We sell science kits to schools and win that business again each year by tender, so the price is always under pressure.
We need a wooden solar lunar rover kit, which pupils build in class and then drive in the sun.

1. Volume is 20,000 kits a year. The packed kit, without cells, should cost us no more than €6.50. We may refresh the character each year, so little money should be tied up in tools that only its looks depend on.
2. It runs at 3 V, from sunlight or from two AA cells (IEC R6) that the school supplies. The pupil chooses the source by hand. "Off" must stop it in bright sun too.
3. In full sun, on a level hard floor, it travels at 0.1 to 0.2 m/s. It needs no steering.
4. Children from eight years build it with one small cross-head screwdriver. They should need no glue, no soldering and no other tool.
5. The finished rover fits a school storage tray with room for 160 mm of width, 125 mm of length and 135 mm of height.
6. It weighs no more than 120 g without cells.
7. It survives a child's hand pressing down with 50 N on the middle of the chassis.
8. It has a friendly creature's face that can be read without paint or stickers.
9. Pupils can see how the motor turns the wheels.
10. It must pass EN 71-1 and EN IEC 62115. A short circuit across the cells or their leads must not make anything dangerously hot.

## Design

**What the rover must push, carry and survive**

At the mass limit, with two cells of 24 g, the rover weighs 168 g, or 1.65 N. On 32 mm wheels, with a rolling coefficient of 0.05, that takes 1.65 × 16 × 0.05 = 1.3 mN m. Rubbing in the axle holes brings it to about 2 mN m.

Three hand loads matter. The first is the brief's 50 N on the chassis. The second is a lift by the head, 1.7 N. The third is the thumb that sticks a solar panel down, which I take as 10 N, perhaps at the panel's edge.

**Panels beside the head, not on the deck**

Two 40 mm square panels side by side need 80 mm, and the wheels leave the deck only 61 mm. End to end they would use 80 of its 110 mm and crowd out the motor, head and cells. So they stand on a V-shaped wing at mid-length, 71 mm above the floor. Their inner edges lie 31 mm from the centre line, outside the head's side plates at 27.5 mm, so an overhead sun reaches both.

The head stands at the front on two posts, one on each side of the gear. The battery holder takes the rear deck.

**One worm instead of a gearbox**

A flat 3 V solar motor turns at 4,000 rpm. Driving the wheels directly, it would reach 6.7 m/s. A closed gearbox would slow it down, but it costs more and hides what pupils should see. One worm and a 50-tooth gear give 50:1 in the open.

The motor stands upright on the deck, with its worm below. Its 6.5 mm boss sits in a 6.6 mm hole, which sets the centre distance at 15.35 mm. The worm is also 6.5 mm across, so it passes through the same hole and the child has nothing to adjust.

The worm's lead angle is 5.2° (1.57 mm lead on a 5.5 mm pitch circle). With friction of about 0.16 it passes on 35% of the power. Stalled at 1.4 mN m, the motor gives 1.4 × 50 × 0.35 = 24 mN m at the axle, against the 2 needed. The same friction stops the wheels from driving the motor, so the rover stays where it stops.

At module 0.5 the gear measures 26 mm over its teeth and clears the floor by 3 mm. At module 0.6 it would measure 31.2 mm and clear by only 0.4 mm.

**Two panels in parallel**

Each panel gives about 3 V and 60 mA. In series they would give 6 V and about double the speed, past the 0.2 m/s limit. In parallel they supply 120 mA at 3 V. A level floor needs about 40 mA, because 2 mN m at the axle is 0.11 mN m at the motor.

A plain switch in the cell circuit could not stop the rover in the sun. The bought holder therefore has a changeover blade in the motor's black lead: forward for sun, back for cells, raised for off. Panels and cells share only their plus side and never close a circuit with each other, so no diode is needed. A resettable fuse forms the link between the two cells. It holds 0.7 A, well above the motor's 0.24 A stall, and trips at 1.5 A.

**A wooden joint that needs only a screwdriver**

Nuts are fiddly for small hands, and glue is ruled out. At the usual joint, a tenon on one plate instead enters a mortise in the next. A 2 × 6 mm screw runs into a 1.4 mm slit in the tenon and cuts its own thread in the slit's walls. The tenon is 2.2 mm long in 2.5 mm plywood, so the screw head bears on the mortised plate and draws the joint tight.

There are 14 washer-head screws. Four flat-headed ones go under the panels and the holder, where their 0.5 mm heads fit in the 0.6 mm gap that the foam tape leaves.

**The deck under a child's hand**

With 50 N midway between axles 76 mm apart, the moment is 50 × 76 / 4 = 950 N mm. The weakest section is at the wing, where four 6.1 mm mortises leave 36.6 mm of width. The stress is 950 / (36.6 × 2.5² / 6) = 25 MPa. Clear basswood breaks at about 60 MPa along the grain, so the face grain runs lengthwise.

Each axle bracket carries 12.5 N. At full float, the tread can bear as far as 18.1 mm outside the bracket's middle. There the push bends the 2 mm steel axle to 12.5 × 18.1 / (π × 2³ / 32) = 290 MPa, which C45 wire bears: even normalised, it yields only at about 340 MPa.

**Axles that run in the wood**

At 80 rpm and these loads, bearings would only add cost. The axles turn in 2.2 mm holes in four short brackets. Two long side rails would do the same work with 2.8 times the wood. The wheel hubs reach in to the brackets and limit the end float to 0.8 mm, which keeps the thin gear on its worm.

**Laser for the wood, moulds for what turns**

The 18 plywood pieces have ten shapes. Laser cutting needs no tools, so a new face costs only a new drawing, and the eyes and mouth are scored in the same setting. The mortises are 0.1 mm larger than the sheet and follow each batch's measured thickness.

Four moulds make the polypropylene wheel, ABS hub cap, PA6 gear and acetal worm. At 20,000 to 80,000 pieces a year they pay. Each wheel is a hollow cup with ribs, which saves mass and cooling time. The axles are cut from wire, upset in the middle for the gear and knurled.

Motor, panels, holder, fuse, screws and tape are bought.

**Leads and order of building**

All leads come fitted to their parts. They meet in one red and two black splices, which the pupil twists and sleeves. Panel leads drop through windows in the pads, and tape holds one to the back of the wing.

We press on the gear, worm and hub caps and weld on the fuse. The pupil then builds in this order:
- axles with their brackets
- motor, whose worm winds itself into mesh
- wing with its braces
- posts and head
- panel pads, panels and holder
- wheels, splices and lead tape

The motor's red lead has a loop, so the motor can be lifted out later. The rear bracket screws lie under the taped holder, which must be peeled off to reach them.

**Check against the brief**

1. Cost: not costed; before release, quotes for 20,000 packed kits a year must be added up against the €6.50. Laser-cut wood, one open gear stage, plain axle holes and one wheel shape used four times all serve it. No mould depends on the face, but the hub cap's serves looks alone. Once it is priced, the buyer must be asked whether that is little enough; if not, the cap has to go.
2. Two sources at 3 V, and off in the sun: met by the changeover blade.
3. Speed: 0.12 m/s calculated in full sun; to be tested.
4. One screwdriver: missed at the three splices, whose heat-shrink sleeves need warm air from an adult. Before release, insulated terminals with cross-head screws must replace the splices and clamp the same bared leads; room for them is still to be found, and their price counts against the €6.50. The push that seats a wheel on its knurl is to be tested with children.
5. Size: met, at 142 mm wide, 110.2 mm long and 120 mm high, against 160, 125 and 135 mm.
6. Mass: about 95 g estimated against 120 g (wood 30, motor 20, axles with wheels 19, panels 12, the rest 14); to be weighed.
7. Hand load: deck and axles hold by calculation. The wheel hubs are to be tested. The joints under the other two loads, the lift by the head and the thumb on a panel, have yet to be calculated.
8. Face: met by scored lines.
9. Visible drive: met. Worm and gear run in the open under the deck.
10. Standards: missed on short circuits; the rest is to be tested. A short across the pair of cells or their leads runs through the fuse, but one across a single cell would bypass it and could make that cell dangerously hot. Before release, the holder needs a screwed insulating cover, so that nothing can touch the link between the cells from inside or out; its fit and price have to be worked out. The model still lacks both this cover and the terminals of point 4.

I accept some weak spots. The 3 mm under the gear rules out thick carpet. The antennae are no handles. When pushed by hand, the front wheels skid instead of rolling. 
Two more stay open. A low sun from the front corner lets the head shade a panel; how low it may stand before the other panel alone gives less than 40 mA has to be worked out. The hub caps hold only while pegs and holes each keep within 0.035 mm, and even then the grip can be as small as 0.01 mm, which creep may use up. The pegs need a catch behind the spokes, which the model doesn't have yet.

design.py (build123d, millimetres) builds the pieces and their assembly, and ends with product, the parts list, where each made piece names the folder of its shop programs. Its other words: bodies: what moves as one, the first standing still; joins: how the copies of a body hold; joints: a tree, each at 0 in the pose drawn; holds_by: the pair that keeps a setting, or hand, or load; flexible: thin and springy; stops: copies that meet at the end of a range; couples: gears, screws, belts and cables; rolls: how it runs on the floor; cables: drawn only; order: each copy with the way it comes from, and how far; show: about six seconds of the product at work; along: threaded on before the wire is fixed; yearly: how many are made in a year; spec: the ratings, loads, sizes and flows of such a product; lead: screwed in along its way; drives: what moves each axis; tolerances: datums, sizes and fits that matter, by piece.

FILE: design.py
"""Solar lunar rover: a plywood school kit with a worm-driven front axle. It drives toward -y; the front axle lies at y = 0."""
import math

from build123d import *


# Plywood and its joint: a tenon in a mortise, drawn tight by a screw that cuts into a slit in the tenon
ply = 2.5  # set to the measured thickness of each batch; the mortises follow it
mortise_play = 0.1
butt_gap = 0.2  # between plates that different mortises locate
tenon_h, tenon_lead = 2.2, 0.4  # the tenon ends below the surface, so that the screw head bears on the mortised plate
slit_w, slit_reach = 1.4, 4.5
score_w, score_depth = 0.5, 0.3
# The axis of each plate along which its face grain runs: the way in which it is bent
face_grain = {"Deck": "Y", "Axle bracket": "Y", "Post": "Y", "Head floor": "X", "Head top": "X", "Cheek": "X", "Face plate": "Y", "Wing": "Y", "Wing brace": "Y", "Panel pad": "X"}

# Screws and tape
screw_d, screw_l, screw_pitch, screw_point = 2, 6, 0.8, 0.8
recess_w = 0.5
flange_d, flange_t, dome_d, dome_h = 5, 0.4, 3.6, 0.9
wafer_d, wafer_t = 4.5, 0.5  # flat heads under the panels and the battery holder
motor_screw_l, motor_screw_head_d, motor_screw_head_h, motor_screw_hole = 5, 4, 1.6, 2.4  # ISO 7045 M2x5
washer_d, washer_bore, washer_h = 5, 2.2, 0.5  # DIN 137 M2 spring washer
foam_l, foam_w, foam_t = 15, 10, 0.6

# Running gear
wheel_d = 32
wheelbase = 76
axle_d, axle_l, axle_lead = 2, 90, 0.3
axle_z = wheel_d / 2
axle_hole = 2.2
press_grip, bore_lead = 0.05, 0.3
# The gear's seat is thicker than the wheel knurls, whose crests rise to 2.1, and ends in a conical stop
seat_d, stop_d, stop_land = 2.3, 3, 0.2
end_float = 0.8
hub_out = 4  # each wheel's hub reaches past its rim to the bracket

# Deck and axle brackets
deck_w, deck_overhang, deck_r = 61, 17, 6
deck_l = wheelbase + 2 * deck_overhang  # the rear end mirrors the front one
axle_drop = 11
deck_z = axle_z + axle_drop
deck_top = deck_z + ply
gear_slot_w, gear_slot_l, gear_slot_y = 4.2, 21, -1.1  # its rear end lies under the motor
bracket_x, bracket_w, bracket_h, bracket_r, bracket_tenon = 25.8, 16.5, 13.8, 2, 9.5
wheel_x = bracket_x + ply / 2 + end_float / 2 + hub_out

# Wheel
rib_count, rib_h, rib_w = 18, 1, 2.8
tyre_w, tyre_wall, shoulder_r = 14.4, 1.3, 2.4
draft, root_fillet = 0.6, 0.5
hub_d, hub_grip, hub_clear_d, hub_vent_d = 4.8, 5, 2.5, 1.2
hub_bore = axle_d - press_grip
hub_depth = axle_l / 2 - wheel_x
spoke_count, spoke_w, window_in_r, window_out_r = 5, 3.6, 4, 10.7
peg_d, peg_l, peg_r, peg_grip = 1.6, 1.8, 4.8, 0.08
peg_band = 0.035  # each way, on the pegs and on their holes

# Hub cap
cap_d, cap_t, cap_relief, cap_play = 22.4, 0.9, 0.7, 0.2
cap_ring_w, star_r, star_root_r = 0.8, 8, 3.4
cap_eye_d, cap_eye_w, cap_eye_depth = 4.8, 0.6, 0.5

# Worm drive, 50 : 1
module, pressure_angle = 0.5, 20
gear_teeth, gear_t, gear_backlash = 50, 1.5, 0.12
gear_hub_d, gear_hub_l = 5, 2
gear_bore = seat_d - press_grip
gear_end = gear_t / 2 + gear_hub_l  # the end of its hub, from the middle of the axle
centre_play = 0.1  # the play of the motor's boss, the brackets and the axle adds 0.2 each way; the contact ratio stays over 1.2
worm_d, worm_l, worm_backlash, worm_below_axle = 6.5, 10, 0.1, 2.3
worm_bore, worm_core_d = 1.98, 1.4  # the worm's top and its stepped bore
flank_relief, root_relief = 0.02, 0.1  # where the worm's mould parts
worm_lead = math.pi * module
worm_z = axle_z - worm_below_axle
motor_y = (module * gear_teeth + worm_d - 2 * module) / 2 + centre_play
# Straight knurls on the axle, from and to: under the gear and in each wheel's grip
knurls = [(axle_lead - gear_t / 2, gear_end - (stop_d - seat_d) / 2), *[sorted((s * (axle_l / 2 - hub_grip), s * (axle_l / 2 - axle_lead))) for s in (-1, 1)]]

# Motor, 300 size
motor_d, motor_h, motor_wall = 24.4, 12, 0.6
motor_boss_d, motor_boss_h, motor_boss_play = 6.5, 0.5, 0.1
motor_shaft_l, motor_screw_x = 12, 8.5
motor_vent_x, motor_vent_d = 5.5, 2
motor_tag_x, motor_tag_z, motor_tag_l, motor_tag_w, motor_tag_t = 2, 10.2, 2.5, 1.6, 0.4
cover_sink, bush_play = 0.3, 0.04
magnet_bore, magnet_z, magnet_h, cover_z, shaft_top = 19, 2, 6, 10.5, 11.5
armature_d, stack_h, pole_shoe_t, pole_w = 18.2, 3, 1.2, 2
coil_r, coil_size, commutator_d, varistor_d, varistor_t = 4.8, (4, 5.4, 5.2), 3.6, 8, 0.6

# Posts and head
post_x, post_y, post_w, post_h, post_tenon = 8.6, -4.6, 15.6, 56, 8
head_w = 50
face_y = post_y - post_w / 2 - butt_gap
floor_z = deck_top + post_h
floor_l, floor_tenon = 23.4, 7.5
top_l, top_tenon = 35, 11
face_h, chin_r, chin_drop = 30.7, 8, 10.6
chin_z = floor_z - chin_drop
top_z = chin_z + face_h - ply
cheek_h, cheek_foot_l, cheek_top_l, cheek_r = 26.5, 28.5, 44, 3
cheek_lip, cheek_drop = 2.1, 2.6
ear_h, ear_out, ear_up = 12.6, 8, 20.8
collar_w, collar_h, collar_count = 24, 5.1, 2
antenna_x, antenna_w, antenna_l, antenna_angle, antenna_d = 10.9, 3.2, 12, 54, 8.7  # a stem bears 6 N at its ball, and is no handle
eye_x, eye_up, eye_w, eye_h = 13.1, 20.6, 13.6, 14.4
spiral_drop, spiral_radii, spiral_last = 1.4, (1.7, 2.1, 3.2, 3.9, 4.8, 5.4, 6.5), 70
nose_w, nose_h, nose_up = 3.2, 6.5, 11.7
mouth_w, mouth_h, mouth_up, tooth_w = 15.2, 4.2, 7.3, 3.8

# Wing, braces, pads and panels
wing_y = wheelbase / 2 + ply / 2
wing_foot_l, wing_bar_h, wing_h, wing_angle = 34.9, 16, 36, 54.5
wing_arm_w, wing_heel_r, wing_tip_land = 15.8, 7, 0.8
wing_screw_xs, wing_tenon, wing_tip_tenon = (7.8, 22.7), 6, 10
brace_x = sum(wing_screw_xs) / 2
brace_foot_l, brace_neck_l, brace_toe_h, brace_waist_h, brace_r = 20.5, 10.5, 4.8, 7, 2
pad_x, pad_l, pad_w = 51, 31, 15
pad_z = deck_top + wing_h
panel_l, panel_w, panel_t, panel_edge_r = 40, 40, 2, 1.6
land_l, land_w, land_t, land_y, land_margin = 8, 2, 0.2, 4.5, 0.5
panel_z = pad_z + ply + foam_t

# Battery holder for two AA cells (IEC R6), sold empty, with a changeover knife switch: sun, off, cells
holder_l, holder_w, holder_h, holder_y = 58, 31, 12.5, 66
holder_end_t, holder_floor_t, holder_side_t = 1.4, 0.8, 0.9
holder_gap_l, holder_slot_l, holder_sill_h = 16, 3, 7
holder_z = deck_top + foam_t
bay_d = 14.6
bay_y, bay_z = bay_d / 2, holder_floor_t + bay_d / 2
eyelet_d, eyelet_bore, eyelet_head_d, eyelet_head_t, plus_stud_h = 2, 1.4, 3.4, 0.4, 1.2
coil_foot_d, coil_tip_d, coil_l, coil_wire = 6.4, 4, 7, 0.5
pivot_z, pivot_ear_r = 12.3, 3.8
blade_l, blade_w, blade_t, blade_angle = 19, 5, 0.4, 47
blade_rib_at, blade_rib_l, blade_rib_w, blade_rib_h = 13.3, 8, 2, 0.3
throw_angle, jaw_at = 15, 11.5  # the blade stops so far above level at either side, on a jaw so far along it
jaw_l, jaw_w, jaw_t, jaw_lead, jaw_ear_r, strap_t = 2.8, 2.4, 0.3, 0.6, 2.6, 0.2
blade_x = -holder_l / 2 + holder_end_t
jaw_y, jaw_z, _ = Vector(0, pivot_z) + Vector(jaw_at, -(blade_w + eyelet_head_d) / 2).rotate(Axis.Z, throw_angle)
fuse_l, fuse_w, fuse_t = 10, 5, 1

# Leads
lead_d, lead_bend_r = 1, 3
splice_d, splice_l = 2.2, 6
tape_t, tape_high = 0.15, 26.3
tape_front = [(38.3, tape_high), (40.2, 23.6), (38.9, 22), (30.3, 15), (23.5, 11.1), (18.6, 10.2), (16.8, 13.4)]
tunnel_hs, tunnel_in, tunnel_d = (19, 24), 4, 1.2
red_splice_at = (9, 30, 11.4)  # x, y, height over the deck
sun_splice_at, motor_splice_at = (0, 47, splice_d / 2), (0, 43, splice_d / 2)  # they lie on the deck behind the wing

MIN_Z = (Align.CENTER, Align.CENTER, Align.MIN)
MAX_Z = (Align.CENTER, Align.CENTER, Align.MAX)
MIN_Y = (Align.CENTER, Align.MIN)
MAX_Y = (Align.CENTER, Align.MAX)
SIDES = (-1, 1)


def tan(angle):
    return math.tan(math.radians(angle))


def polar(r, angle):
    return r * math.cos(math.radians(angle)), r * math.sin(math.radians(angle))


def corner_at(sketch, x, y):
    return sketch.vertices().sort_by_distance((x, y, 0))[0]


def round_edges(part, radius):
    return part.edges().filter_by(GeomType.CIRCLE).filter_by(lambda e: abs(e.radius - radius) < 1e-4)


def tenons(length, *places):
    """Adds tenons to the open sketch, each along +y of its place, with the slit for its screw."""
    with BuildSketch(mode=Mode.PRIVATE) as tenon:
        Rectangle(length, tenon_h, align=MIN_Y)
        chamfer(tenon.vertices().group_by(Axis.Y)[-1], tenon_lead)
    with Locations(*places):
        add(tenon.sketch)
        with Locations((0, -slit_reach)):
            Rectangle(slit_w, slit_reach + tenon_h, align=MIN_Y, mode=Mode.SUBTRACT)


def mortises(length, angle, *places):
    """Cuts mortises from the open sketch, their length at that angle to x."""
    with Locations(*places):
        Rectangle(length + mortise_play, ply + mortise_play, rotation=angle, mode=Mode.SUBTRACT)


# ---------------------------------------------------------------- plywood

def make_deck():
    with BuildPart() as deck:
        with BuildSketch():
            with Locations((0, wheelbase / 2)):
                RectangleRounded(deck_w, deck_l, deck_r)
            mortises(bracket_tenon, 90, *[(s * bracket_x, y) for s in SIDES for y in (0, wheelbase)])
            mortises(post_tenon, 90, *[(s * post_x, post_y) for s in SIDES])
            mortises(wing_tenon, 0, *[(s * x, wing_y) for s in SIDES for x in wing_screw_xs])
            with Locations((0, gear_slot_y)):
                SlotOverall(gear_slot_l, gear_slot_w, rotation=90, mode=Mode.SUBTRACT)
            # Pilot hole for the boss of a 300-size motor, which sets the mesh, and holes for its two M2 screws
            with Locations((0, motor_y)):
                Circle((motor_boss_d + motor_boss_play) / 2, mode=Mode.SUBTRACT)
                with GridLocations(2 * motor_screw_x, 0, 2, 1):
                    Circle(motor_screw_hole / 2, mode=Mode.SUBTRACT)
        extrude(amount=ply)
    return deck.part


def make_axle_bracket():
    with BuildPart() as bracket:
        with BuildSketch() as outline:
            Rectangle(bracket_w, bracket_h, align=MAX_Y)
            fillet(outline.vertices().group_by(Axis.Y)[0], bracket_r)
            tenons(bracket_tenon, (0, 0))
            with Locations((0, -axle_drop)):
                Circle(axle_hole / 2, mode=Mode.SUBTRACT)
        extrude(amount=ply)
    return bracket.part


def make_post():
    with BuildPart() as post:
        with BuildSketch():
            Rectangle(post_w, post_h, align=MIN_Y)
            tenons(post_tenon, Location((0, 0), 180))
            tenons(post_tenon, (0, post_h))
        extrude(amount=ply)
    return post.part


def make_head_floor():
    with BuildPart() as floor:
        with BuildSketch():
            with Locations((0, floor_l)):
                Rectangle(head_w, floor_l - butt_gap, align=MAX_Y)
            tenons(floor_tenon, *[Location((s * head_w / 2, floor_l / 2), -s * 90) for s in SIDES])
            mortises(post_tenon, 90, *[(s * post_x, post_y - face_y) for s in SIDES])
        extrude(amount=ply)
    return floor.part


def make_head_top():
    with BuildPart() as top:
        with BuildSketch():
            with Locations((0, top_l)):
                Rectangle(head_w, top_l - butt_gap, align=MAX_Y)
            tenons(top_tenon, *[Location((s * head_w / 2, top_l / 2), -s * 90) for s in SIDES])
        extrude(amount=ply)
    return top.part


def make_cheek():
    """x runs back from the rear of the face, y up from the underside of the head floor."""
    front, foot = -ply - cheek_lip, -cheek_drop
    with BuildPart() as cheek:
        with BuildSketch() as outline:
            Polygon((front, foot), (front + cheek_foot_l, foot), (front + cheek_top_l, foot + cheek_h), (front, foot + cheek_h), align=None)
            fillet([corner_at(outline, front, foot + cheek_h), corner_at(outline, front + cheek_foot_l, foot)], cheek_r)
            mortises(floor_tenon, 0, (floor_l / 2, ply / 2))
            mortises(top_tenon, 0, (top_l / 2, top_z - floor_z + ply / 2))
            mortises(ear_h, 90, (-ply / 2, ear_up - chin_drop))
        extrude(amount=ply)
    return cheek.part


def face_scores():
    """The middle lines of the grooves that form eyes, nose and mouth and mark off the collar rings and the antennae."""
    with BuildLine(mode=Mode.PRIVATE) as spiral:
        at = Vector(-eye_x, eye_up - spiral_drop)
        for k, radius in enumerate(spiral_radii):
            start = -90 - 90 * k
            at = CenterArc(at - Vector(polar(radius, start)), radius, start, -90 if radius < spiral_radii[-1] else -spiral_last) @ 1
    with BuildSketch(mode=Mode.PRIVATE) as eye:
        with Locations((-eye_x, eye_up)):
            SlotOverall(eye_h, eye_w, rotation=90)
    with BuildLine(mode=Mode.PRIVATE) as nose:
        Polyline((-nose_w / 2, nose_up), (nose_w / 2, nose_up), (0, nose_up + nose_h), close=True)
    with BuildLine(mode=Mode.PRIVATE) as mouth:
        Line((-mouth_w / 2, mouth_up), (mouth_w / 2, mouth_up))
        lip = ThreePointArc((mouth_w / 2, mouth_up), (0, mouth_up - mouth_h), (-mouth_w / 2, mouth_up))
    teeth = [((x, mouth_up), (x, lip.arc_center.Y - math.sqrt(lip.radius ** 2 - x ** 2))) for x in (-tooth_w, 0, tooth_w)]
    ring_end = collar_w / 2 - collar_h / 2
    rings = [((-ring_end, -k * collar_h), (ring_end, -k * collar_h)) for k in range(collar_count)]
    root_half = antenna_w / 2 / math.sin(math.radians(antenna_angle)) + score_w
    roots = [[(s * antenna_x + k * root_half, face_h + score_w / 2) for k in SIDES] for s in SIDES]
    left_eye = [eye.wire(), spiral.wire()]
    straight = lambda lines: [Wire([Edge.make_line(*ends)]) for ends in lines]
    return {"eyes": left_eye + [w.mirror(Plane.YZ) for w in left_eye], "nose": [nose.wire()], "mouth": [mouth.wire(), *straight(teeth)],
            "collar": straight(rings), "antennae": straight(roots)}


def face_outline():
    """y runs up from the chin."""
    with BuildSketch(mode=Mode.PRIVATE) as outline:
        Rectangle(head_w, face_h, align=MIN_Y)
        fillet(outline.vertices().group_by(Axis.Y)[0], chin_r)
        with Locations((0, ear_up)):
            SlotOverall(head_w + 2 * ear_out, ear_h)
        with Locations(*[(0, -(k + 0.5) * collar_h) for k in range(collar_count)]):
            SlotOverall(collar_w, collar_h + score_w / 2)
        for s in SIDES:
            with Locations(Location((s * antenna_x, face_h), 90 - s * (90 - antenna_angle))):
                Rectangle(2 * antenna_l, antenna_w)
                with Locations((antenna_l, 0)):
                    Circle(antenna_d / 2)
    return outline.sketch


def make_face_plate():
    outline, scores = face_outline(), face_scores()
    with BuildPart() as face:
        extrude(outline, amount=ply)
        for line in [line for lines in scores.values() for line in lines]:
            with BuildSketch(Plane.XY.offset(ply)):
                if line.is_closed:
                    add(Face(line.offset_2d(score_w / 2), [line.offset_2d(-score_w / 2)]))
                elif len(line.edges()) == 1:
                    SlotCenterPoint(line @ 0.5, line @ 1, score_w)
                else:
                    SlotArc(line, score_w)
            extrude(amount=-score_depth, mode=Mode.SUBTRACT)
    return face.part


def wing_edge_x(height):
    """The wing arm's inner edge at that height over the deck."""
    return wing_foot_l - wing_arm_w + height / tan(wing_angle)


def make_wing():
    """One half: x runs out from the centre line, y up from the deck."""
    knee = wing_h - wing_tip_land
    tip_x = wing_edge_x(knee) + wing_arm_w
    with BuildPart() as wing:
        with BuildSketch() as outline:
            Polygon((butt_gap / 2, 0), (wing_foot_l, 0), (tip_x, knee), (tip_x, wing_h), (wing_edge_x(wing_h), wing_h), (wing_edge_x(wing_bar_h), wing_bar_h), (butt_gap / 2, wing_bar_h), align=None)
            fillet(corner_at(outline, wing_foot_l, 0), wing_heel_r)
            tenons(wing_tenon, *[Location((x, 0), 180) for x in wing_screw_xs])
            tenons(wing_tip_tenon, (pad_x, wing_h))
            # Half lap that holds the brace down on the deck
            with Locations((brace_x, 0)):
                Rectangle(ply + mortise_play, wing_bar_h / 2, align=MIN_Y, mode=Mode.SUBTRACT)
        extrude(amount=ply)
    return wing.part


def make_wing_brace():
    foot, neck = brace_foot_l / 2, brace_neck_l / 2
    with BuildPart() as brace:
        with BuildSketch() as outline:
            # The rear foot mirrors the front one
            half = [(foot, 0), (foot, brace_toe_h), (neck, brace_waist_h), (neck, wing_bar_h)]
            Polygon(*half, *[(-x, y) for x, y in reversed(half)], align=None)
            fillet(outline.vertices().filter_by(lambda v: v.Y > 0), brace_r)
            with Locations((0, wing_bar_h)):
                Rectangle(ply + mortise_play, wing_bar_h / 2, align=MAX_Y, mode=Mode.SUBTRACT)
        extrude(amount=ply)
    return brace.part


def make_panel_pad():
    with BuildPart() as pad:
        with BuildSketch():
            Rectangle(pad_l, pad_w)
            mortises(wing_tip_tenon, 0, (0, 0))
            # A window under each of the panel's solder lands takes the joint and the bend of its lead
            with GridLocations(0, 2 * land_y, 1, 2):
                SlotOverall(land_l + 2 * land_margin, land_w + 2 * land_margin, mode=Mode.SUBTRACT)
        extrude(amount=ply)
    return pad.part


# ---------------------------------------------------------------- running gear

def axle_profile():
    """Radius and place along the axle: pointed ends, and in the middle the gear's seat with its lead-in and its stop."""
    r, end = axle_d / 2, axle_l / 2
    seat_from, seat_to = knurls[0]
    return [(0, -end), (r - axle_lead, -end), (r, axle_lead - end), (r, seat_from - axle_lead), (seat_d / 2, seat_from), (seat_d / 2, seat_to), (stop_d / 2, gear_end),
            (stop_d / 2, gear_end + stop_land), (r, gear_end + stop_land), (r, end - axle_lead), (r - axle_lead, end), (0, end)]


def make_axle():
    # The knurls are rolled on and drawn plain
    with BuildPart() as axle:
        with BuildSketch(Plane.XZ):
            Polygon(*axle_profile(), align=None)
        revolve(axis=Axis.Z)
    return axle.part


def tyre_section(inner_r, outer_r, width, corner_r):
    """Half a section through a drum that tapers toward its rounded shoulder."""
    shoulder = outer_r - width * tan(draft)
    with BuildSketch(Plane.XZ, mode=Mode.PRIVATE) as section:
        Polygon((inner_r, 0), (outer_r, 0), (shoulder, width), (inner_r, width), align=None)
        fillet(corner_at(section, shoulder, width), corner_r)
    return section.sketch


def make_wheel():
    """A cup, open toward the deck at z = 0, with ribs that wrap round its shoulder as far as the hub cap."""
    tyre_r, web_z, rib_top = wheel_d / 2 - rib_h, tyre_w - tyre_wall, tyre_w + rib_h
    with BuildPart() as rib:
        with BuildSketch(Plane.YZ):
            Trapezoid(rib_w + rib_top * tan(draft), rib_top, 90 - draft, align=MIN_Y)
        extrude(amount=wheel_d)
        revolve(tyre_section((cap_d + cap_play) / 2, wheel_d / 2, rib_top, shoulder_r + rib_h), Axis.Z, mode=Mode.INTERSECT)
    with BuildPart() as wheel:
        revolve(tyre_section(0, tyre_r, tyre_w, shoulder_r), Axis.Z)
        with PolarLocations(0, rib_count):
            add(rib.part)
        revolve(tyre_section(0, tyre_r - tyre_wall, web_z, shoulder_r - tyre_wall), Axis.Z, mode=Mode.SUBTRACT)
        hub_root_r = hub_d / 2 + (hub_out + web_z) * tan(draft)
        with Locations((0, 0, -hub_out)):
            Cone(hub_d / 2, hub_root_r, hub_out + web_z, align=MIN_Z)
        fillet(round_edges(wheel, hub_root_r), root_fillet)
        with BuildSketch(Plane.XY.offset(web_z)) as windows:
            Circle(window_out_r)
            Circle(window_in_r, mode=Mode.SUBTRACT)
            with PolarLocations(window_out_r / 2, spoke_count):
                Rectangle(window_out_r, spoke_w, mode=Mode.SUBTRACT)
            fillet(windows.vertices(), root_fillet)
            with PolarLocations(peg_r, spoke_count):
                Circle((peg_d - peg_grip) / 2)
        extrude(amount=tyre_wall, mode=Mode.SUBTRACT)
        # The bore guides the axle in, grips its end and stops it on a step
        grip_z = hub_depth - hub_grip
        with BuildSketch(Plane.XZ):
            Polygon((0, -hub_out), (hub_clear_d / 2 + bore_lead, -hub_out), (hub_clear_d / 2, bore_lead - hub_out), (hub_clear_d / 2 - (hub_out + grip_z) * tan(draft), grip_z - bore_lead),
                    (hub_bore / 2, grip_z), (hub_bore / 2, hub_depth), (hub_vent_d / 2, hub_depth), (hub_vent_d / 2, tyre_w), (0, tyre_w), align=None)
        revolve(axis=Axis.Z, mode=Mode.SUBTRACT)
    return wheel.part


def make_hub_cap():
    """Two rings and a five-pointed star, open between its points; it lies on the wheel's spokes at z = 0."""
    points = [polar(star_root_r if k % 2 else star_r, k * 180 / spoke_count) for k in range(2 * spoke_count)]
    ring_r = star_r + cap_ring_w / 4
    with BuildPart() as cap:
        Cylinder(cap_d / 2, cap_t + cap_relief, align=MIN_Z)
        with BuildSketch(Plane.XY.offset(cap_t)):
            Circle(cap_d / 2 - cap_ring_w)
            Circle(ring_r, mode=Mode.SUBTRACT)
        extrude(amount=cap_relief, mode=Mode.SUBTRACT)
        fillet(cap.edges().filter_by(GeomType.CIRCLE).filter_by_position(Axis.Z, cap_t - 0.01, cap_t + 0.01), root_fillet / 2)
        with BuildSketch() as openings:
            Circle(ring_r - cap_ring_w)
            Polygon(*points, align=None, mode=Mode.SUBTRACT)
            fillet(openings.vertices().filter_by(lambda v: abs(v.X + ring_r - cap_ring_w) > 0.01), root_fillet / 2)
        extrude(amount=cap_t + cap_relief, mode=Mode.SUBTRACT)
        with BuildSketch(Plane.XY.offset(cap_t + cap_relief)):
            Circle(cap_eye_d / 2)
            Circle(cap_eye_d / 2 - cap_eye_w, mode=Mode.SUBTRACT)
        extrude(amount=-cap_eye_depth, mode=Mode.SUBTRACT)
        # Pegs that are pressed into the spokes
        with PolarLocations(peg_r, spoke_count):
            Cylinder(peg_d / 2, peg_l, align=MAX_Z)
        chamfer(cap.edges().group_by(Axis.Z)[0], bore_lead)
    return cap.part


def make_gear():
    """Involute spur gear, module 0.5, with its hub on one side."""
    pitch_r = module * gear_teeth / 2
    base_r = pitch_r * math.cos(math.radians(pressure_angle))
    root_r, flank_r, tip_r = pitch_r - 1.25 * module, pitch_r - 0.9 * module, pitch_r + module

    def half_tooth(r):
        involute = lambda radius: math.tan(math.acos(base_r / radius)) - math.acos(base_r / radius)
        return math.degrees((worm_lead / 2 - gear_backlash) / (2 * pitch_r) + involute(pitch_r) - involute(r))

    with BuildPart() as gear:
        with BuildSketch():
            with BuildLine():
                for k in range(gear_teeth):
                    at, step = 360 * k / gear_teeth, 360 / gear_teeth
                    rising, falling = ([polar(r, at + s * half_tooth(r)) for r in (flank_r, pitch_r, tip_r)] for s in SIDES)
                    ThreePointArc(*rising)
                    RadiusArc(rising[-1], falling[-1], -tip_r)
                    ThreePointArc(*reversed(falling))
                    ThreePointArc(falling[0], polar(root_r, at + step / 2), polar(flank_r, at + step - half_tooth(flank_r)))
            make_face()
        extrude(amount=gear_t)
        Cylinder(gear_hub_d / 2, gear_t + gear_hub_l, align=MIN_Z)
        fillet(round_edges(gear, gear_hub_d / 2).sort_by(Axis.Z)[0], root_fillet)
        # The bore passes freely over a wheel knurl; the countersink in the hub leads it onto the seat and lands on the stop
        Hole(gear_bore / 2)
        chamfer(round_edges(gear, gear_bore / 2).sort_by(Axis.Z)[-1], (stop_d - gear_bore) / 2)
    return gear.part


def make_worm():
    """One start, right hand, module 0.5; a groove faces +x at the height of the axle."""
    pitch_r = worm_d / 2 - module
    root_r, out_r = pitch_r - 1.25 * module, worm_d / 2 + 0.1
    half_gap = lambda r: (worm_lead / 2 + worm_backlash) / 2 + (r - pitch_r) * tan(pressure_angle)
    shaft_end = deck_top - motor_shaft_l - worm_z
    with BuildPart() as turn:
        with BuildLine() as path:
            Helix(worm_lead, worm_lead, pitch_r)
        with BuildSketch(Plane.XZ):
            Polygon((root_r, -half_gap(root_r)), (out_r, -half_gap(out_r)), (out_r, half_gap(out_r)), (root_r, half_gap(root_r)), align=None)
        sweep(path=path.wire(), is_frenet=True)
    # Where the mould parts, the groove is cut straight through along the pull: the steel draws clear, and the seam lies below the flanks
    floor_r = root_r - root_relief
    with BuildPart() as relief:
        with BuildSketch(Plane.XZ):
            Polygon(*[(r, s * (half_gap(r) + flank_relief)) for r, s in ((floor_r, -1), (out_r, -1), (out_r, 1), (floor_r, 1))], align=None)
        extrude(amount=worm_d / 2, both=True)
    with BuildPart() as worm:
        with BuildSketch(Plane.XZ):
            Polygon((worm_core_d / 2, 0), (worm_d / 2 - module, 0), (worm_d / 2, module), (worm_d / 2, worm_l - module), (worm_d / 2 - module, worm_l), (worm_bore / 2 + bore_lead, worm_l),
                    (worm_bore / 2, worm_l - bore_lead), (worm_bore / 2, shaft_end), (worm_core_d / 2, shaft_end), align=None)
        revolve(axis=Axis.Z)
        for k in range(-3, math.ceil((worm_l - worm_below_axle) / worm_lead) + 1):
            with Locations(Location((0, 0, worm_below_axle + (k + 0.1) * worm_lead), 36)):
                add(turn.part, mode=Mode.SUBTRACT)
        for k in range(-3, 2 * math.ceil((worm_l - worm_below_axle) / worm_lead) + 1):
            with Locations(Location((0, 0, worm_below_axle + k * worm_lead / 2), 180 * k)):
                add(relief.part, mode=Mode.SUBTRACT)
    return worm.part


# ---------------------------------------------------------------- bought parts

def make_motor():
    """Can, end cover, ring magnet and bushes; the mounting face lies at z = 0 and the shaft points down."""
    shaft_r, wall_r, magnet_top = (axle_d + bush_play) / 2, motor_d / 2 - motor_wall, magnet_z + magnet_h
    with BuildPart() as motor:
        Cylinder(motor_d / 2, motor_h, align=MIN_Z)
        fillet(motor.edges().group_by(Axis.Z)[0], motor_wall)
        Cylinder(motor_boss_d / 2, motor_boss_h, align=MAX_Z)
        with Locations((0, 0, motor_h)):
            Cylinder(wall_r, cover_sink, align=MAX_Z, mode=Mode.SUBTRACT)
            Cylinder(motor_boss_d / 2, 2 * cover_sink)
            with GridLocations(2 * motor_vent_x, 0, 2, 1):
                Cylinder(motor_vent_d / 2, motor_h - cover_z, align=MAX_Z, mode=Mode.SUBTRACT)
        # Room for the armature inside the magnet, and for the commutator above it
        with BuildSketch(Plane.XZ):
            Polygon((0, -motor_boss_h), (shaft_r, -motor_boss_h), (shaft_r, magnet_z), (magnet_bore / 2, magnet_z), (magnet_bore / 2, magnet_top), (wall_r, magnet_top),
                    (wall_r, cover_z), (shaft_r, cover_z), (shaft_r, shaft_top + bush_play), (0, shaft_top + bush_play), align=None)
        revolve(axis=Axis.Z, mode=Mode.SUBTRACT)
        with GridLocations(2 * motor_screw_x, 0, 2, 1):
            Cylinder(screw_d / 2, magnet_z, align=MIN_Z, mode=Mode.SUBTRACT)
        with Locations(*[(s * motor_tag_x, motor_d / 2 - motor_wall, motor_tag_z) for s in SIDES]):
            Box(motor_tag_w, motor_wall + motor_tag_l, motor_tag_t, align=(Align.CENTER, Align.MIN, Align.CENTER))
    return motor.part


def make_motor_rotor():
    # Shaft, three-pole armature with its coils, commutator and varistor ring
    # The shaft's end is knurled for the worm and drawn plain
    middle = magnet_z + magnet_h / 2
    with BuildPart() as rotor:
        with Locations((0, 0, -motor_shaft_l)):
            Cylinder(axle_d / 2, motor_shaft_l + shaft_top, align=MIN_Z)
        chamfer(rotor.edges().group_by(Axis.Z)[0], axle_lead)
        with BuildSketch(Plane.XY.offset(middle)):
            Circle(armature_d / 2)
            Circle(armature_d / 2 - pole_shoe_t, mode=Mode.SUBTRACT)
            with PolarLocations(armature_d / 2, 3, start_angle=60):
                Rectangle(2 * pole_w, pole_w, mode=Mode.SUBTRACT)
            with PolarLocations(0, 3):
                Rectangle((armature_d - pole_shoe_t) / 2, pole_w, align=(Align.MIN, Align.CENTER))
        extrude(amount=stack_h / 2, both=True)
        with Locations((0, 0, middle)), PolarLocations(coil_r, 3):
            Box(*coil_size)
        with Locations((0, 0, (magnet_z + cover_z) / 2)):
            Cylinder(commutator_d / 2, cover_z - magnet_z - 2 * bush_play)
        with Locations((0, 0, magnet_z + magnet_h)):
            Cylinder(varistor_d / 2, varistor_t, align=MIN_Z)
    return rotor.part


def make_solar_panel():
    with BuildPart() as panel:
        Box(panel_l, panel_w, panel_t, align=MIN_Z)
        fillet(panel.edges().group_by(Axis.Z)[-1], panel_edge_r)
        with GridLocations(0, 2 * land_y, 1, 2):
            Box(land_l, land_w, land_t, align=MAX_Z)
    return panel.part


def make_foam_tape():
    with BuildPart() as tape:
        Box(foam_w, foam_l, foam_t, align=MIN_Z)
    return tape.part


def make_battery_holder():
    inner_l = holder_l - 2 * holder_end_t
    with BuildPart() as holder:
        with BuildSketch(Plane.YZ) as section:
            Rectangle(holder_w, bay_z, align=MIN_Y)
            with Locations((0, bay_z)):
                SlotOverall(holder_w, bay_d + 2 * holder_side_t)
            Rectangle(holder_w, holder_h, align=MIN_Y, mode=Mode.INTERSECT)
        extrude(amount=holder_l / 2, both=True)
        with BuildSketch(Plane.YZ):
            with Locations((0, bay_z)):
                SlotOverall(2 * bay_d, bay_d)
        extrude(amount=inner_l / 2, both=True, mode=Mode.SUBTRACT)
        # A finger gap and two slots leave four clips that spring over the cells
        with Locations((0, 0, holder_sill_h)):
            Box(holder_gap_l, holder_w, holder_h, align=MIN_Z, mode=Mode.SUBTRACT)
            with GridLocations(inner_l - holder_slot_l, 0, 2, 1):
                Box(holder_slot_l, holder_w, holder_h, align=MIN_Z, mode=Mode.SUBTRACT)
        # Ears for the blade and its two jaws
        jaws = [(s * jaw_y, jaw_z) for s in SIDES]
        with BuildSketch(Plane.YZ.offset(blade_x)):
            with Locations((0, pivot_z)):
                Circle(pivot_ear_r)
            with Locations(*jaws):
                Circle(jaw_ear_r)
        extrude(amount=-holder_end_t)
        with BuildSketch(Plane.YZ):
            with Locations(*[(s * bay_y, bay_z) for s in SIDES]):
                Circle(eyelet_d / 2)
        extrude(amount=holder_l, both=True, mode=Mode.SUBTRACT)
        with BuildSketch(Plane.YZ):
            with Locations((0, pivot_z), *jaws):
                Circle(eyelet_d / 2)
        extrude(amount=-holder_l, mode=Mode.SUBTRACT)
    return holder.part


def eyelet(grip=0, head_h=eyelet_head_t):
    """A hollow rivet through the holder's end wall, whose inner face lies at z = 0."""
    with BuildPart(mode=Mode.PRIVATE) as rivet:
        with BuildSketch(Plane.XZ):
            bore, shank, head = eyelet_bore / 2, eyelet_d / 2, eyelet_head_d / 2
            low, high = -holder_end_t, grip
            Polygon((bore, low - eyelet_head_t), (head, low - eyelet_head_t), (head, low), (shank, low), (shank, high), (head, high), (head, high + head_h), (bore, high + head_h), align=None)
        revolve(axis=Axis.Z)
    return rivet.part


def make_plus_contact():
    # Its raised head keeps the cell clear of the blade
    with BuildPart() as contact:
        add(eyelet(head_h=plus_stud_h))
    return contact.part


def make_minus_contact():
    # Eyelet with a conical coil, which is drawn as a plain shell
    with BuildPart() as contact:
        with BuildSketch(Plane.XZ):
            Polygon((eyelet_d / 2, 0), (coil_foot_d / 2, 0), (coil_tip_d / 2, coil_l), (coil_tip_d / 2 - coil_wire, coil_l), (coil_foot_d / 2 - coil_wire, coil_wire), (eyelet_d / 2, coil_wire), align=None)
        revolve(axis=Axis.Z)
        add(eyelet())
    return contact.part


def make_switch_contact():
    # Eyelet with a jaw that presses the blade on the wall; it is drawn as the blade spreads it
    top = blade_t + jaw_t
    with BuildPart() as contact:
        with BuildSketch(Plane.YZ):
            Polygon((eyelet_d / 2, blade_t), (jaw_l - jaw_lead, blade_t), (jaw_l, top - jaw_t / 3), (jaw_l, top), (eyelet_d / 2, top), align=None)
        extrude(amount=jaw_w / 2, both=True)
        add(eyelet(head_h=top))
    return contact.part


def make_switch_pivot():
    with BuildPart() as pivot:
        add(eyelet(blade_t))
    return pivot.part


def strap(x, y):
    """A strip that lies on the outer heads of two eyelets, one at the origin and one at x, y."""
    with BuildPart(mode=Mode.PRIVATE) as strip:
        with BuildSketch(Plane.XY.offset(-holder_end_t - eyelet_head_t)):
            SlotCenterPoint((x / 2, y / 2), (x, y), eyelet_head_d)
            with Locations((0, 0), (x, y)):
                Circle(eyelet_bore / 2, mode=Mode.SUBTRACT)
        extrude(amount=-strap_t)
    return strip.part


def make_switch_strap():
    # From the rear cell's minus eyelet to the rear jaw
    with BuildPart() as link:
        add(strap(jaw_y - bay_y, jaw_z - bay_z))
    return link.part


def make_switch_blade():
    with BuildPart() as blade:
        with BuildSketch():
            with Locations((blade_l / 2 - blade_w / 4, 0)):
                SlotOverall(blade_l + blade_w / 2, blade_w)
            Circle((eyelet_d + bush_play) / 2, mode=Mode.SUBTRACT)
        extrude(amount=blade_t)
        with BuildSketch(Plane.XY.offset(blade_t)):
            with Locations((blade_rib_at, 0)):
                SlotOverall(blade_rib_l, blade_rib_w)
        extrude(amount=blade_rib_h)
    return blade.part


def cross_recess(z, width, depth):
    """Cuts a cross recess down from z into the open part."""
    with BuildPart(mode=Mode.PRIVATE) as recess:
        with Locations((0, 0, z)):
            for angle in (0, 90):
                Box(width, recess_w, depth, rotation=(0, 0, angle), align=MAX_Z)
            Cone(0.3, width / 2, depth, align=MAX_Z, mode=Mode.INTERSECT)
    add(recess.part, mode=Mode.SUBTRACT)


def tapping_shank():
    """Adds a pointed shank below z = 0 to the open part."""
    Cylinder(screw_d / 2, screw_l - screw_point, align=MAX_Z)
    with Locations((0, 0, -screw_l)):
        Cone(screw_d / 5, screw_d / 2, screw_point, align=MIN_Z)


def make_frame_screw():
    with BuildPart() as screw:
        Cylinder(dome_d / 2, flange_t + dome_h, align=MIN_Z)
        fillet(screw.edges().group_by(Axis.Z)[-1], dome_h - 0.1)
        Cylinder(flange_d / 2, flange_t, align=MIN_Z)
        tapping_shank()
        cross_recess(flange_t + dome_h, 2.6, 1.2)
    return screw.part


def make_wafer_screw():
    with BuildPart() as screw:
        Cylinder(wafer_d / 2, wafer_t, align=MIN_Z)
        tapping_shank()
        cross_recess(wafer_t, 2, 1)
    return screw.part


def make_motor_screw():
    with BuildPart() as screw:
        Cylinder(motor_screw_head_d / 2, motor_screw_head_h, align=MIN_Z)
        fillet(screw.edges().group_by(Axis.Z)[-1], 0.9)
        Cylinder(screw_d / 2, motor_screw_l, align=MAX_Z)
        cross_recess(motor_screw_head_h, 2.2, 1.2)
    return screw.part


def make_spring_washer():
    # Its curve is drawn as a plain ring
    with BuildPart() as washer:
        Cylinder(washer_d / 2, washer_h, align=MIN_Z)
        Hole(washer_bore / 2)
    return washer.part


def make_splice():
    # A sleeve shrunk over lead ends that are twisted together, drawn as one solid with them
    with BuildPart() as splice:
        Cylinder(splice_d / 2, splice_l)
        fillet(splice.edges().filter_by(GeomType.CIRCLE), 0.3)
    return splice.part


def make_fuse():
    # An insulated chip between two nickel tabs, which links the two cells flat against the holder's end wall
    with BuildPart() as fuse:
        with Locations((bay_y, 0, -holder_end_t - eyelet_head_t)):
            Box(fuse_l, fuse_w, fuse_t, align=MAX_Z)
        fillet(fuse.edges().filter_by(Axis.X), fuse_t / 3)
        add(strap(2 * bay_y, 0))
    return fuse.part


def make_lead_tape():
    """Folded over the crook of the left wing half, in that half's coordinates; it holds a black lead against the back."""
    crook = (wing_edge_x(wing_bar_h), wing_bar_h)
    edge = [(tape_front[-1][0], wing_bar_h), crook, (wing_edge_x(tape_high), tape_high)]
    over = [(x - (tape_t / tan(wing_angle) * 2 if k else 0), y + tape_t) for k, (x, y) in enumerate(edge)]
    low, high = (Vector(wing_edge_x(h) + tunnel_in, h, ply + tunnel_d / 2 - tape_t / 3) for h in tunnel_hs)
    along_lead = Plane(low, z_dir=high - low)
    with BuildPart() as tape:
        with BuildSketch():
            Polygon(*over, *tape_front, align=None)
        extrude(amount=tape_t, dir=(0, 0, -1))
        with BuildSketch():
            Polygon(*edge, *reversed(over), align=None)
        extrude(amount=ply, dir=(0, 0, 1))
        # The rear leaf and its tunnel
        with BuildSketch(Plane.XY.offset(ply)):
            Polygon(*over, (edge[-1][0] + 2 * tunnel_in, tape_high), (crook[0] + tunnel_in, wing_bar_h - tunnel_in), (edge[0][0], wing_bar_h - tunnel_in), align=None)
        extrude(amount=tape_t, dir=(0, 0, 1))
        with BuildSketch(along_lead):
            Circle(tunnel_d / 2 + tape_t)
        hump = extrude(amount=(high - low).length, mode=Mode.PRIVATE)
        add(hump.split(Plane.XY.offset(ply), Keep.TOP))
        with BuildSketch(along_lead):
            Circle(tunnel_d / 2)
        extrude(amount=tape_high, both=True, mode=Mode.SUBTRACT)
    return tape.part


# ---------------------------------------------------------------- places

def lengthwise(x, y, z):
    """A plate that stands along y with its middle at x: its own x points back, its y up."""
    return Location(Plane((x - ply / 2, y, z), x_dir=(0, 1, 0), z_dir=(1, 0, 0)))


def crosswise(side, y, z):
    """A plate that stands along x with its middle at y: its own x points to that side, its y up."""
    return Location(Plane((0, y + side * ply / 2, z), x_dir=(side, 0, 0), z_dir=(0, -side, 0)))


def outward(side, x, y, z):
    """Own z points out to that side, own x up."""
    return Location(Plane((side * x, y, z), x_dir=(0, 0, 1), z_dir=(side, 0, 0)))


def from_below(x, y, gap=0):
    return Location((x, y, deck_z - gap), (180, 0, 0))


def on_end_wall(side, y, z):
    """On the inner face of the holder's end wall at that side: own z points into the bay, own y up."""
    return Location(Plane((-side * blade_x, holder_y + y, holder_z + z), x_dir=(0, -side, 0), z_dir=(-side, 0, 0)))


def over_deck(x, y, height):
    return Vector(x, y, deck_top + height)


def lead(colour, *points):
    """A lead on the frame that runs smoothly through points, given by x, y and their height over the deck."""
    path = [over_deck(*p) for p in points]
    legs = [(b - a).normalized() for a, b in zip(path, path[1:])]
    ways = [(a + b).normalized() for a, b in zip([legs[0], *legs], [*legs, legs[-1]])]
    return {"d": lead_d, "finish": colour, "through": [["frame", list(p), list(w)] for p, w in zip(path, ways)]}

wheel_places = [(s, y) for y in (0, wheelbase) for s in SIDES]

if __name__ == "__main__":
    bracket, post, cheek, wing, brace, pad = make_axle_bracket(), make_post(), make_cheek(), make_wing(), make_wing_brace(), make_panel_pad()
    axle, wheel, cap = make_axle(), make_wheel(), make_hub_cap()
    panel, foam, splice = make_solar_panel(), make_foam_tape(), make_splice()
    plus, minus, jaw = make_plus_contact(), make_minus_contact(), make_switch_contact()
    screw, wafer, motor_screw, washer = make_frame_screw(), make_wafer_screw(), make_motor_screw(), make_spring_washer()
    assembly = Compound(children=[
        Location((0, 0, deck_z)) * make_deck(),  # Deck-1
        *[lengthwise(s * bracket_x, y, deck_z) * bracket for s, y in wheel_places],  # Axle bracket
        *[lengthwise(s * post_x, post_y, deck_top) * post for s in SIDES],  # Post
        Location((0, face_y, floor_z)) * make_head_floor(),  # Head floor-1
        Location((0, face_y, top_z)) * make_head_top(),  # Head top-1
        *[lengthwise(s * (head_w + ply) / 2, face_y, floor_z) * cheek for s in SIDES],  # Cheek
        crosswise(1, face_y - ply / 2, chin_z) * make_face_plate(),  # Face plate-1
        *[crosswise(s, wing_y, deck_top) * wing for s in SIDES],  # Wing
        *[lengthwise(s * brace_x, wing_y, deck_top) * brace for s in SIDES],  # Wing brace
        *[Location((s * pad_x, wing_y, pad_z), 90 - s * 90) * pad for s in SIDES],  # Panel pad
        *[outward(1, 0, y, axle_z) * axle for y in (0, wheelbase)],  # Axle
        *[outward(s, wheel_x, y, axle_z) * wheel for s, y in wheel_places],  # Wheel
        *[outward(s, wheel_x + tyre_w, y, axle_z) * cap for s, y in wheel_places],  # Hub cap
        Location(Plane((-gear_t / 2, 0, axle_z), x_dir=(0, 1, 0), z_dir=(1, 0, 0))) * make_gear(),  # Gear-1
        Location((0, motor_y, worm_z), -90) * make_worm(),  # Worm-1
        Location((0, motor_y, deck_top)) * make_motor(),  # Motor-1
        Location((0, motor_y, deck_top)) * make_motor_rotor(),  # Motor rotor-1
        *[Location((s * pad_x, wing_y, panel_z)) * panel for s in SIDES],  # Solar panel
        *[Location((s * pad_x + k * (pad_l - foam_w) / 2, wing_y, pad_z + ply)) * foam for s in SIDES for k in SIDES],  # Foam tape
        *[Location((s * holder_l / 4, holder_y, deck_top)) * foam for s in SIDES],  # Foam tape
        Location((0, holder_y, holder_z)) * make_battery_holder(),  # Battery holder-1
        *[on_end_wall(s, s * bay_y, bay_z) * plus for s in SIDES],  # Plus contact
        *[on_end_wall(s, -s * bay_y, bay_z) * minus for s in SIDES],  # Minus contact
        *[on_end_wall(-1, s * jaw_y, jaw_z) * jaw for s in SIDES],  # Switch contact
        on_end_wall(-1, bay_y, bay_z) * make_switch_strap(),  # Switch strap-1
        on_end_wall(-1, 0, pivot_z) * make_switch_pivot(),  # Switch pivot-1
        on_end_wall(-1, 0, pivot_z) * Rot(0, 0, 180 - blade_angle) * make_switch_blade(),  # Switch blade-1
        *[Location((s * bracket_x, 0, deck_top)) * screw for s in SIDES],  # Frame screw
        *[from_below(s * x, wing_y) * screw for s in SIDES for x in wing_screw_xs],  # Frame screw
        *[from_below(s * post_x, post_y) * screw for s in SIDES],  # Frame screw
        *[Location((s * post_x, post_y, floor_z + ply)) * screw for s in SIDES],  # Frame screw
        *[outward(s, head_w / 2 + ply, face_y + l / 2, z + ply / 2) * screw for s in SIDES for l, z in ((floor_l, floor_z), (top_l, top_z))],  # Frame screw
        *[Location((s * bracket_x, wheelbase, deck_top)) * wafer for s in SIDES],  # Wafer screw
        *[Location((s * pad_x, wing_y, pad_z + ply)) * wafer for s in SIDES],  # Wafer screw
        *[from_below(s * motor_screw_x, motor_y) * washer for s in SIDES],  # Spring washer
        *[from_below(s * motor_screw_x, motor_y, washer_h) * motor_screw for s in SIDES],  # Motor screw
        outward(1, *over_deck(*red_splice_at)) * splice,  # Red splice-1
        *[outward(1, *over_deck(*at)) * splice for at in (sun_splice_at, motor_splice_at)],  # Black splice
        on_end_wall(1, bay_y, bay_z) * make_fuse(),  # Fuse-1
        crosswise(-1, wing_y, deck_top) * make_lead_tape(),  # Lead tape-1
    ])

RED, BLACK, BLUE = "#c4161c plastic", "black rubber", "#1f4fa8 plastic"
MOTOR = "300-size solar DC motor 3 V 0.24 A stall 4000 rpm, 24.4 x 12, knurled shaft 2 x 12, with leads"
HOLDER = "battery holder 2 x AA with changeover knife switch and three leads, 3 V 1 A"
SPLICE = "heat-shrink sleeve 3 x 6, shrinks 2 : 1"
TAPPING_THREAD = [{"male": True, "d": screw_d, "pitch": -screw_pitch, "from": [0, 0, 0], "to": [0, 0, -screw_l]}]


def plywood(folder):
    return {"folder": folder, "material": "plywood", "finish": "plywood"}


def peg_bands(d, z):
    return {"features": [{"at": [*polar(peg_r, 360 * k / spoke_count), z], "d": d, "size": [-peg_band, peg_band]} for k in range(spoke_count)]}


def copies(name, *numbers):
    return [f"{name}-{n}" for n in numbers]


def put(names, way, travel):
    return {"put": names, "from": list(way), "travel": travel}


UP, DOWN, LEFT, RIGHT = (0, 0, 1), (0, 0, -1), (-1, 0, 0), (1, 0, 0)
eyelets = [*copies("Plus contact", 1, 2), *copies("Minus contact", 1, 2), *copies("Switch contact", 1, 2), "Switch pivot-1"]
tag_y, tag_h = motor_y + motor_d / 2 + motor_tag_l, motor_tag_z
wall_lead_x = -holder_l / 2 - eyelet_head_t - lead_d / 2
to_sun, to_cells = blade_angle - throw_angle, blade_angle + throw_angle - 180
under_tape = [(-wing_edge_x(h) - tunnel_in, wing_y + (ply + tunnel_d) / 2, h) for h in (tape_high + 1, *reversed(tunnel_hs), wing_bar_h + 1)]


def from_panel(side, row):
    """Flat along a solder land under the panel, then in a bend down through the pad's window; row -1 is the front one."""
    y, flat = wing_y + row * land_y, wing_h + ply + foam_t - land_t - lead_d / 2
    bend = [polar(lead_bend_r, 90 + angle) for angle in (0, 20, 40, 60)]
    return [(side * (pad_x + land_l / 2 - land_margin), y, flat), *[(side * (pad_x + land_margin + run), y, flat - lead_bend_r + rise) for run, rise in bend]]


def from_eyelet(y, z):
    """On the outer head of an eyelet in the holder's left end wall."""
    return wall_lead_x, holder_y + y, foam_t + z


def splice_end(at, side, beside):
    return at[0] + side * splice_l / 2, at[1] + beside, at[2]


product = {
    "name": "Wooden solar lunar rover kit",
    "yearly": 20000,
    "pieces": {
        "Deck": plywood("deck"),
        "Axle bracket": plywood("axle_bracket"),
        "Post": plywood("post"),
        "Head floor": plywood("head_floor"),
        "Head top": plywood("head_top"),
        "Cheek": plywood("cheek"),
        "Face plate": plywood("face_plate"),
        "Wing": plywood("wing"),
        "Wing brace": plywood("wing_brace"),
        "Panel pad": plywood("panel_pad"),
        "Axle": {"folder": "axle", "material": "steel C45", "finish": "nickel"},
        "Wheel": {"folder": "wheel", "material": "PP", "finish": "#1b1b1c plastic"},
        "Hub cap": {"folder": "hub_cap", "material": "ABS", "finish": "#b4b7ba plastic"},
        "Gear": {"folder": "gear", "material": "PA6", "finish": "#c9b91e plastic"},
        "Worm": {"folder": "worm", "material": "acetal (POM)", "finish": "white plastic"},
        "Motor": {"bought": MOTOR, "finish": "chrome", "material": "steel", "grams": 15,
                  "threads": [{"male": False, "d": screw_d, "pitch": 0.4, "from": [s * motor_screw_x, 0, 0], "to": [s * motor_screw_x, 0, 2]} for s in SIDES]},
        "Motor rotor": {"bought": MOTOR, "finish": "steel", "material": "steel", "grams": 5},
        "Solar panel": {"bought": "epoxy solar panel 40 x 40, 3 V 60 mA, with leads", "finish": "#090b12 plastic", "material": "epoxy", "grams": 6},
        "Foam tape": {"bought": "double-sided foam tape 15 x 10 x 0.6", "finish": "black rubber", "material": "foam", "grams": 0.05},
        "Battery holder": {"bought": HOLDER, "finish": "black plastic", "material": "ABS", "grams": 5},
        "Plus contact": {"bought": HOLDER, "finish": "nickel", "material": "steel", "grams": 0.06},
        "Minus contact": {"bought": HOLDER, "finish": "nickel", "material": "steel", "grams": 0.2},
        "Switch contact": {"bought": HOLDER, "finish": "nickel", "material": "steel", "grams": 0.1},
        "Switch strap": {"bought": HOLDER, "finish": "nickel", "material": "steel", "grams": 0.04},
        "Switch pivot": {"bought": HOLDER, "finish": "nickel", "material": "steel", "grams": 0.06},
        "Switch blade": {"bought": HOLDER, "finish": "nickel", "material": "steel", "grams": 0.35},
        "Frame screw": {"bought": "washer-head tapping screw PWA 2 x 6, cross recess", "finish": "nickel", "material": "steel", "grams": 0.25, "threads": TAPPING_THREAD},
        "Wafer screw": {"bought": "wafer-head tapping screw CA 2 x 6, cross recess", "finish": "nickel", "material": "steel", "grams": 0.2, "threads": TAPPING_THREAD},
        "Motor screw": {"bought": "ISO7045 M2x5"},
        "Spring washer": {"bought": "DIN137 M2"},
        "Red splice": {"bought": SPLICE, "finish": RED, "material": "PVC", "grams": 0.05},
        "Black splice": {"bought": SPLICE, "finish": BLACK, "material": "PVC", "grams": 0.05},
        "Fuse": {"bought": "resettable strap PTC fuse 15 V, holds 0.7 A, trips at 1.5 A", "finish": "#c99a2e plastic", "material": "nickel", "grams": 0.2},
        "Lead tape": {"bought": "PVC insulating tape 0.15", "finish": "black plastic", "material": "PVC", "grams": 0.07, "flexible": True},
    },
    "bodies": {
        "frame": ["Deck-1"],
        "front axle": ["Axle-1", "Gear-1", *copies("Wheel", 1, 2), *copies("Hub cap", 1, 2)],
        "rear axle": ["Axle-2", *copies("Wheel", 3, 4), *copies("Hub cap", 3, 4)],
        "rotor": ["Motor rotor-1", "Worm-1"],
        "blade": ["Switch blade-1"],
    },
    "joins": [
        ["Gear-1", "Axle-1", "press"],
        ["Worm-1", "Motor rotor-1", "press"],
        *[[f"Wheel-{n}", f"Axle-{(n + 1) // 2}", "press"] for n in (1, 2, 3, 4)],
        *[[f"Hub cap-{n}", f"Wheel-{n}", "press"] for n in (1, 2, 3, 4)],
        *[[f"Foam tape-{n}", f"{name}-{(n + 1) // 2}", "glue"] for name in ("Panel pad", "Solar panel") for n in (1, 2, 3, 4)],
        *[[f"Foam tape-{n}", name, "glue"] for name in ("Deck-1", "Battery holder-1") for n in (5, 6)],
        ["Lead tape-1", "Wing-1", "glue"],
        *[[name, "Battery holder-1", "crimp"] for name in eyelets],
        # The strap and the fuse's tabs are spot welded on the eyelets, as on a cell
        *[["Switch strap-1", name, "weld"] for name in ("Minus contact-1", "Switch contact-2")],
        *[["Fuse-1", name, "weld"] for name in ("Plus contact-2", "Minus contact-2")],
    ],
    # Only the grip of its pegs holds a hub cap, so pegs and holes keep to bands that never overlap
    "tolerances": {"Hub cap": peg_bands(peg_d, -peg_l / 2), "Wheel": peg_bands(peg_d - peg_grip, tyre_w - tyre_wall / 2)},
    "joints": [
        {"name": "front axle", "type": "hinge", "on": "frame", "moves": "front axle", "at": [0, 0, axle_z], "axis": [1, 0, 0]},
        {"name": "rear axle", "type": "hinge", "on": "frame", "moves": "rear axle", "at": [0, wheelbase, axle_z], "axis": [1, 0, 0]},
        {"name": "motor shaft", "type": "hinge", "on": "frame", "moves": "rotor", "at": [0, motor_y, deck_top], "axis": [0, 0, -1]},
        {"name": "switch", "type": "hinge", "on": "frame", "moves": "blade", "at": [blade_x, holder_y, holder_z + pivot_z], "axis": [1, 0, 0],
         "range": [to_cells, to_sun], "holds_by": ["Switch pivot-1", "Switch blade-1"]},
    ],
    "stops": [
        {"joint": "switch", "at": to_sun, "between": ["Switch blade-1", "Switch contact-1"]},
        {"joint": "switch", "at": to_cells, "between": ["Switch blade-1", "Switch contact-2"]},
    ],
    "couples": [{"follows": "front axle", "drive": "motor shaft", "ratio": 1 / gear_teeth, "between": ["Gear-1", "Worm-1"]}],
    # At 3 V the motor stalls at 1.4 mN m and runs free at 4000 rpm: through the worm, at 35%, that is 24 mN m and 80 rpm
    # at the front axle, or 0.13 m/s over the floor. The panels alone give 8 to 11 mN m there, against 2 for a level floor
    "drives": [{"joint": "motor shaft", "by": ["Motor-1", "Motor rotor-1"], "rated": 0.0006, "peak": 0.0014, "speed": 24000}],
    "rolls": {"along": [0, -1, 0], "driven_by": "front axle",
              "wheels": [["front axle", "Wheel-1"], ["front axle", "Wheel-2"], ["rear axle", "Wheel-3"], ["rear axle", "Wheel-4"]]},
    # Plus is common: the red leads of both panels, the holder and the motor meet in the red splice.
    # Solar rail: two panels in parallel, 3 V and 120 mA in full sun; their black leads meet the blue lead of the front jaw in black splice 1.
    # Motor: 0.02 A free, 0.24 A stalled, on 28 AWG leads; its black lead meets that of the blade's pivot in black splice 2.
    # Blade forward: sun. Blade back: cells. Blade raised: the motor is cut from both. Panels and cells never close a circuit
    # with each other, so there is no diode, and no driver, brake or sensor.
    # All leads come fitted to their parts; the builder twists their bared ends together and sleeves them.
    "cables": [
        lead(RED, *from_panel(-1, -1), (-47.8, 34.7, 34.4), (-46.1, 34.6, 31.2), (-41.4, 34.3, 23.9), (-36.4, 34, 17.4), (-31.5, 33.6, 14.1), (-25.2, 32.8, 12.6),
             (-17.2, 31.2, 12.1), (-5, 29, 11.9), (1, 29.1, 11.7), splice_end(red_splice_at, -1, -0.5)),
        lead(RED, *from_panel(1, -1), (47.9, 34.7, 34.4), (45.7, 34.6, 29), (42.4, 34.3, 21.9), (37, 34, 15.8), (30.9, 33.2, 12.5), (24, 31.4, 11.4), (17, 29.8, 11.3),
             splice_end(red_splice_at, 1, -0.5)),
        lead(RED, from_eyelet(-bay_y, bay_z), (wall_lead_x, 55.5, 7.6), (wall_lead_x, 52, 7), (-29, 49.8, 7), (-26.6, 48.9, 7), (-15, 49.3, 7), (15, 49.3, 7), (24, 49.3, 7.4), (28.2, 49, 9),
             (30, 47.8, 12.2), (28.4, 45.2, 15.4), (24.2, 41.6, 16.9), (20.8, 37, 16.7), (17.6, 32.9, 14.1), (14.6, 31, 12), splice_end(red_splice_at, 1, 0.5)),
        # The motor's red lead lies in a loop behind the can, so that the motor can be lifted out
        lead(RED, (motor_tag_x, tag_y, tag_h), (2.3, 32, 9.8), (3.6, 34, 7.4), (2.4, 34.8, 4), (-1.4, 34.6, 3.6), (-3.8, 34, 6.6), (-2.6, 33, 9.6), (1.5, 31.8, 11.5), splice_end(red_splice_at, -1, 0.5)),
        lead(BLACK, *from_panel(-1, 1), (-47.6, 43.3, 34.4), (-45.2, 41.7, 31.2), *under_tape, (-31.5, 42.6, 13), (-25, 45.4, 9.8), (-15, 46.2, 8.8), (-9.8, 46.5, 5.2), (-6.4, 46.5, 1.8),
             splice_end(sun_splice_at, -1, -0.5)),
        lead(BLACK, *from_panel(1, 1), (47.9, 43.7, 34.4), (45.6, 43.4, 28), (39, 43.3, 17), (32, 44, 11.7), (24, 45.4, 9.4), (15, 46.6, 7.8), (10, 47, 4.6), (6.4, 47, 1.7),
             splice_end(sun_splice_at, 1, 0)),
        lead(BLUE, from_eyelet(-jaw_y, jaw_z), (wall_lead_x, 51.2, 11), (-28.4, 48.6, 10.2), (-25, 47.8, 9.4), (-15, 47.6, 8.4), (-9.8, 47.5, 5.2), (-6.4, 47.5, 1.8), splice_end(sun_splice_at, -1, 0.5)),
        lead(BLACK, from_eyelet(0, pivot_z), (wall_lead_x, 63.6, 8.6), (wall_lead_x, 60, 5), (wall_lead_x, 55, 3.8), (-29.6, 50.4, 4), (-27.6, 47.2, 4.8), (-23.6, 46.4, 6.2), (-19, 46.6, 7.2),
             (-14, 46.6, 7), (-10.6, 45, 3.8), (-6.8, 43.8, 1.4), splice_end(motor_splice_at, -1, 0.5)),
        lead(BLACK, splice_end(motor_splice_at, -1, -0.5), (-6.4, 42.5, 2), (-8.6, 43, 5.4), (-8.8, 44.4, 10), (-7.8, 44.4, 14.2), (-6.2, 42.4, 16.7), (-3.6, 38.6, 17), (-2.2, 35.4, 14.2),
             (-2, 32.6, 11.4), (-motor_tag_x, tag_y, tag_h)),
    ],
    # The maker's presses fit the gear, the worm (with the motor backed on its bearing cup) and the hub caps, and the maker welds on the fuse;
    # the builder needs no press and no soldering iron
    "order": [
        {"put": ["Deck-1"]},
        {"group": "front axle", "steps": [{"put": ["Axle-1"]}, put(["Gear-1"], LEFT, 50), put(["Axle bracket-1"], LEFT, 25), put(["Axle bracket-2"], RIGHT, 25)]},
        put(["@front axle"], DOWN, 10),
        {"group": "rear axle", "steps": [{"put": ["Axle-2"]}, put(["Axle bracket-3"], LEFT, 25), put(["Axle bracket-4"], RIGHT, 25)]},
        put(["@rear axle"], DOWN, 10),
        put(copies("Frame screw", 1, 2) + copies("Wafer screw", 1, 2), UP, 8),
        {"group": "drive", "steps": [{"put": ["Motor-1", "Motor rotor-1"]}, put(["Worm-1"], DOWN, 10)]},
        # The worm winds itself into mesh, until the motor's boss sits in its pilot hole
        {"put": ["@drive"], "path": [[0, 0, 5 * worm_lead], [0, 0, 12]], "lead": worm_lead, "at": [0, motor_y, deck_top]},
        put(copies("Spring washer", 1, 2), DOWN, 8),
        put(copies("Motor screw", 1, 2), DOWN, 8),
        put(copies("Wing brace", 1, 2), UP, 6),
        put(["Wing-1"], UP, 20),
        put(["Wing-2"], UP, 20),
        put(copies("Frame screw", 3, 4, 5, 6), DOWN, 8),
        put(copies("Post", 1, 2), UP, 6),
        put(copies("Frame screw", 7, 8), DOWN, 8),
        put(["Head floor-1"], UP, 6),
        put(copies("Frame screw", 9, 10), UP, 8),
        put(["Cheek-1"], LEFT, 6),
        put(["Frame screw-11"], LEFT, 8),
        put(["Head top-1"], RIGHT, 6),
        put(["Frame screw-12"], LEFT, 8),
        put(["Face plate-1"], RIGHT, 12),
        put(["Cheek-2"], RIGHT, 12),
        put(copies("Frame screw", 13, 14), RIGHT, 8),
        put(copies("Panel pad", 1, 2), UP, 6),
        put(copies("Wafer screw", 3, 4), UP, 8),
        put(copies("Foam tape", 1, 2, 3, 4, 5, 6), UP, 6),
        put(copies("Solar panel", 1, 2), UP, 6),
        {"group": "holder", "steps": [{"put": ["Battery holder-1", *eyelets, "Switch strap-1", "Switch blade-1"]}, put(["Fuse-1"], RIGHT, 6)]},
        put(["@holder"], UP, 25),
        *[step for n, (s, y) in enumerate(wheel_places, 1) for step in (
            {"group": f"wheel {n}", "steps": [{"put": [f"Wheel-{n}"]}, put([f"Hub cap-{n}"], (s, 0, 0), 5)]}, put([f"@wheel {n}"], (s, 0, 0), 22))],
        put(["Red splice-1", *copies("Black splice", 1, 2)], UP, 20),
        {"put": ["Lead tape-1"], "from": [1, 0, 2], "travel": 15},
    ],
    "show": [
        {"move": {"switch": to_sun}, "seconds": 1},
        {"move": {"motor shaft": 5 * 360 * gear_teeth}, "seconds": 4.2, "steady": True},
        {"move": {"switch": 0}, "seconds": 1},
    ],
    # The mass, without cells, and the load, a child's hand on the deck, are estimates
    "spec": {"grams": 95, "volts": 3, "size": [142, 110, 120], "loads": [{"on": "Deck-1", "newtons": 50, "way": list(DOWN), "at": [0, wheelbase / 2, deck_top]}]},
}
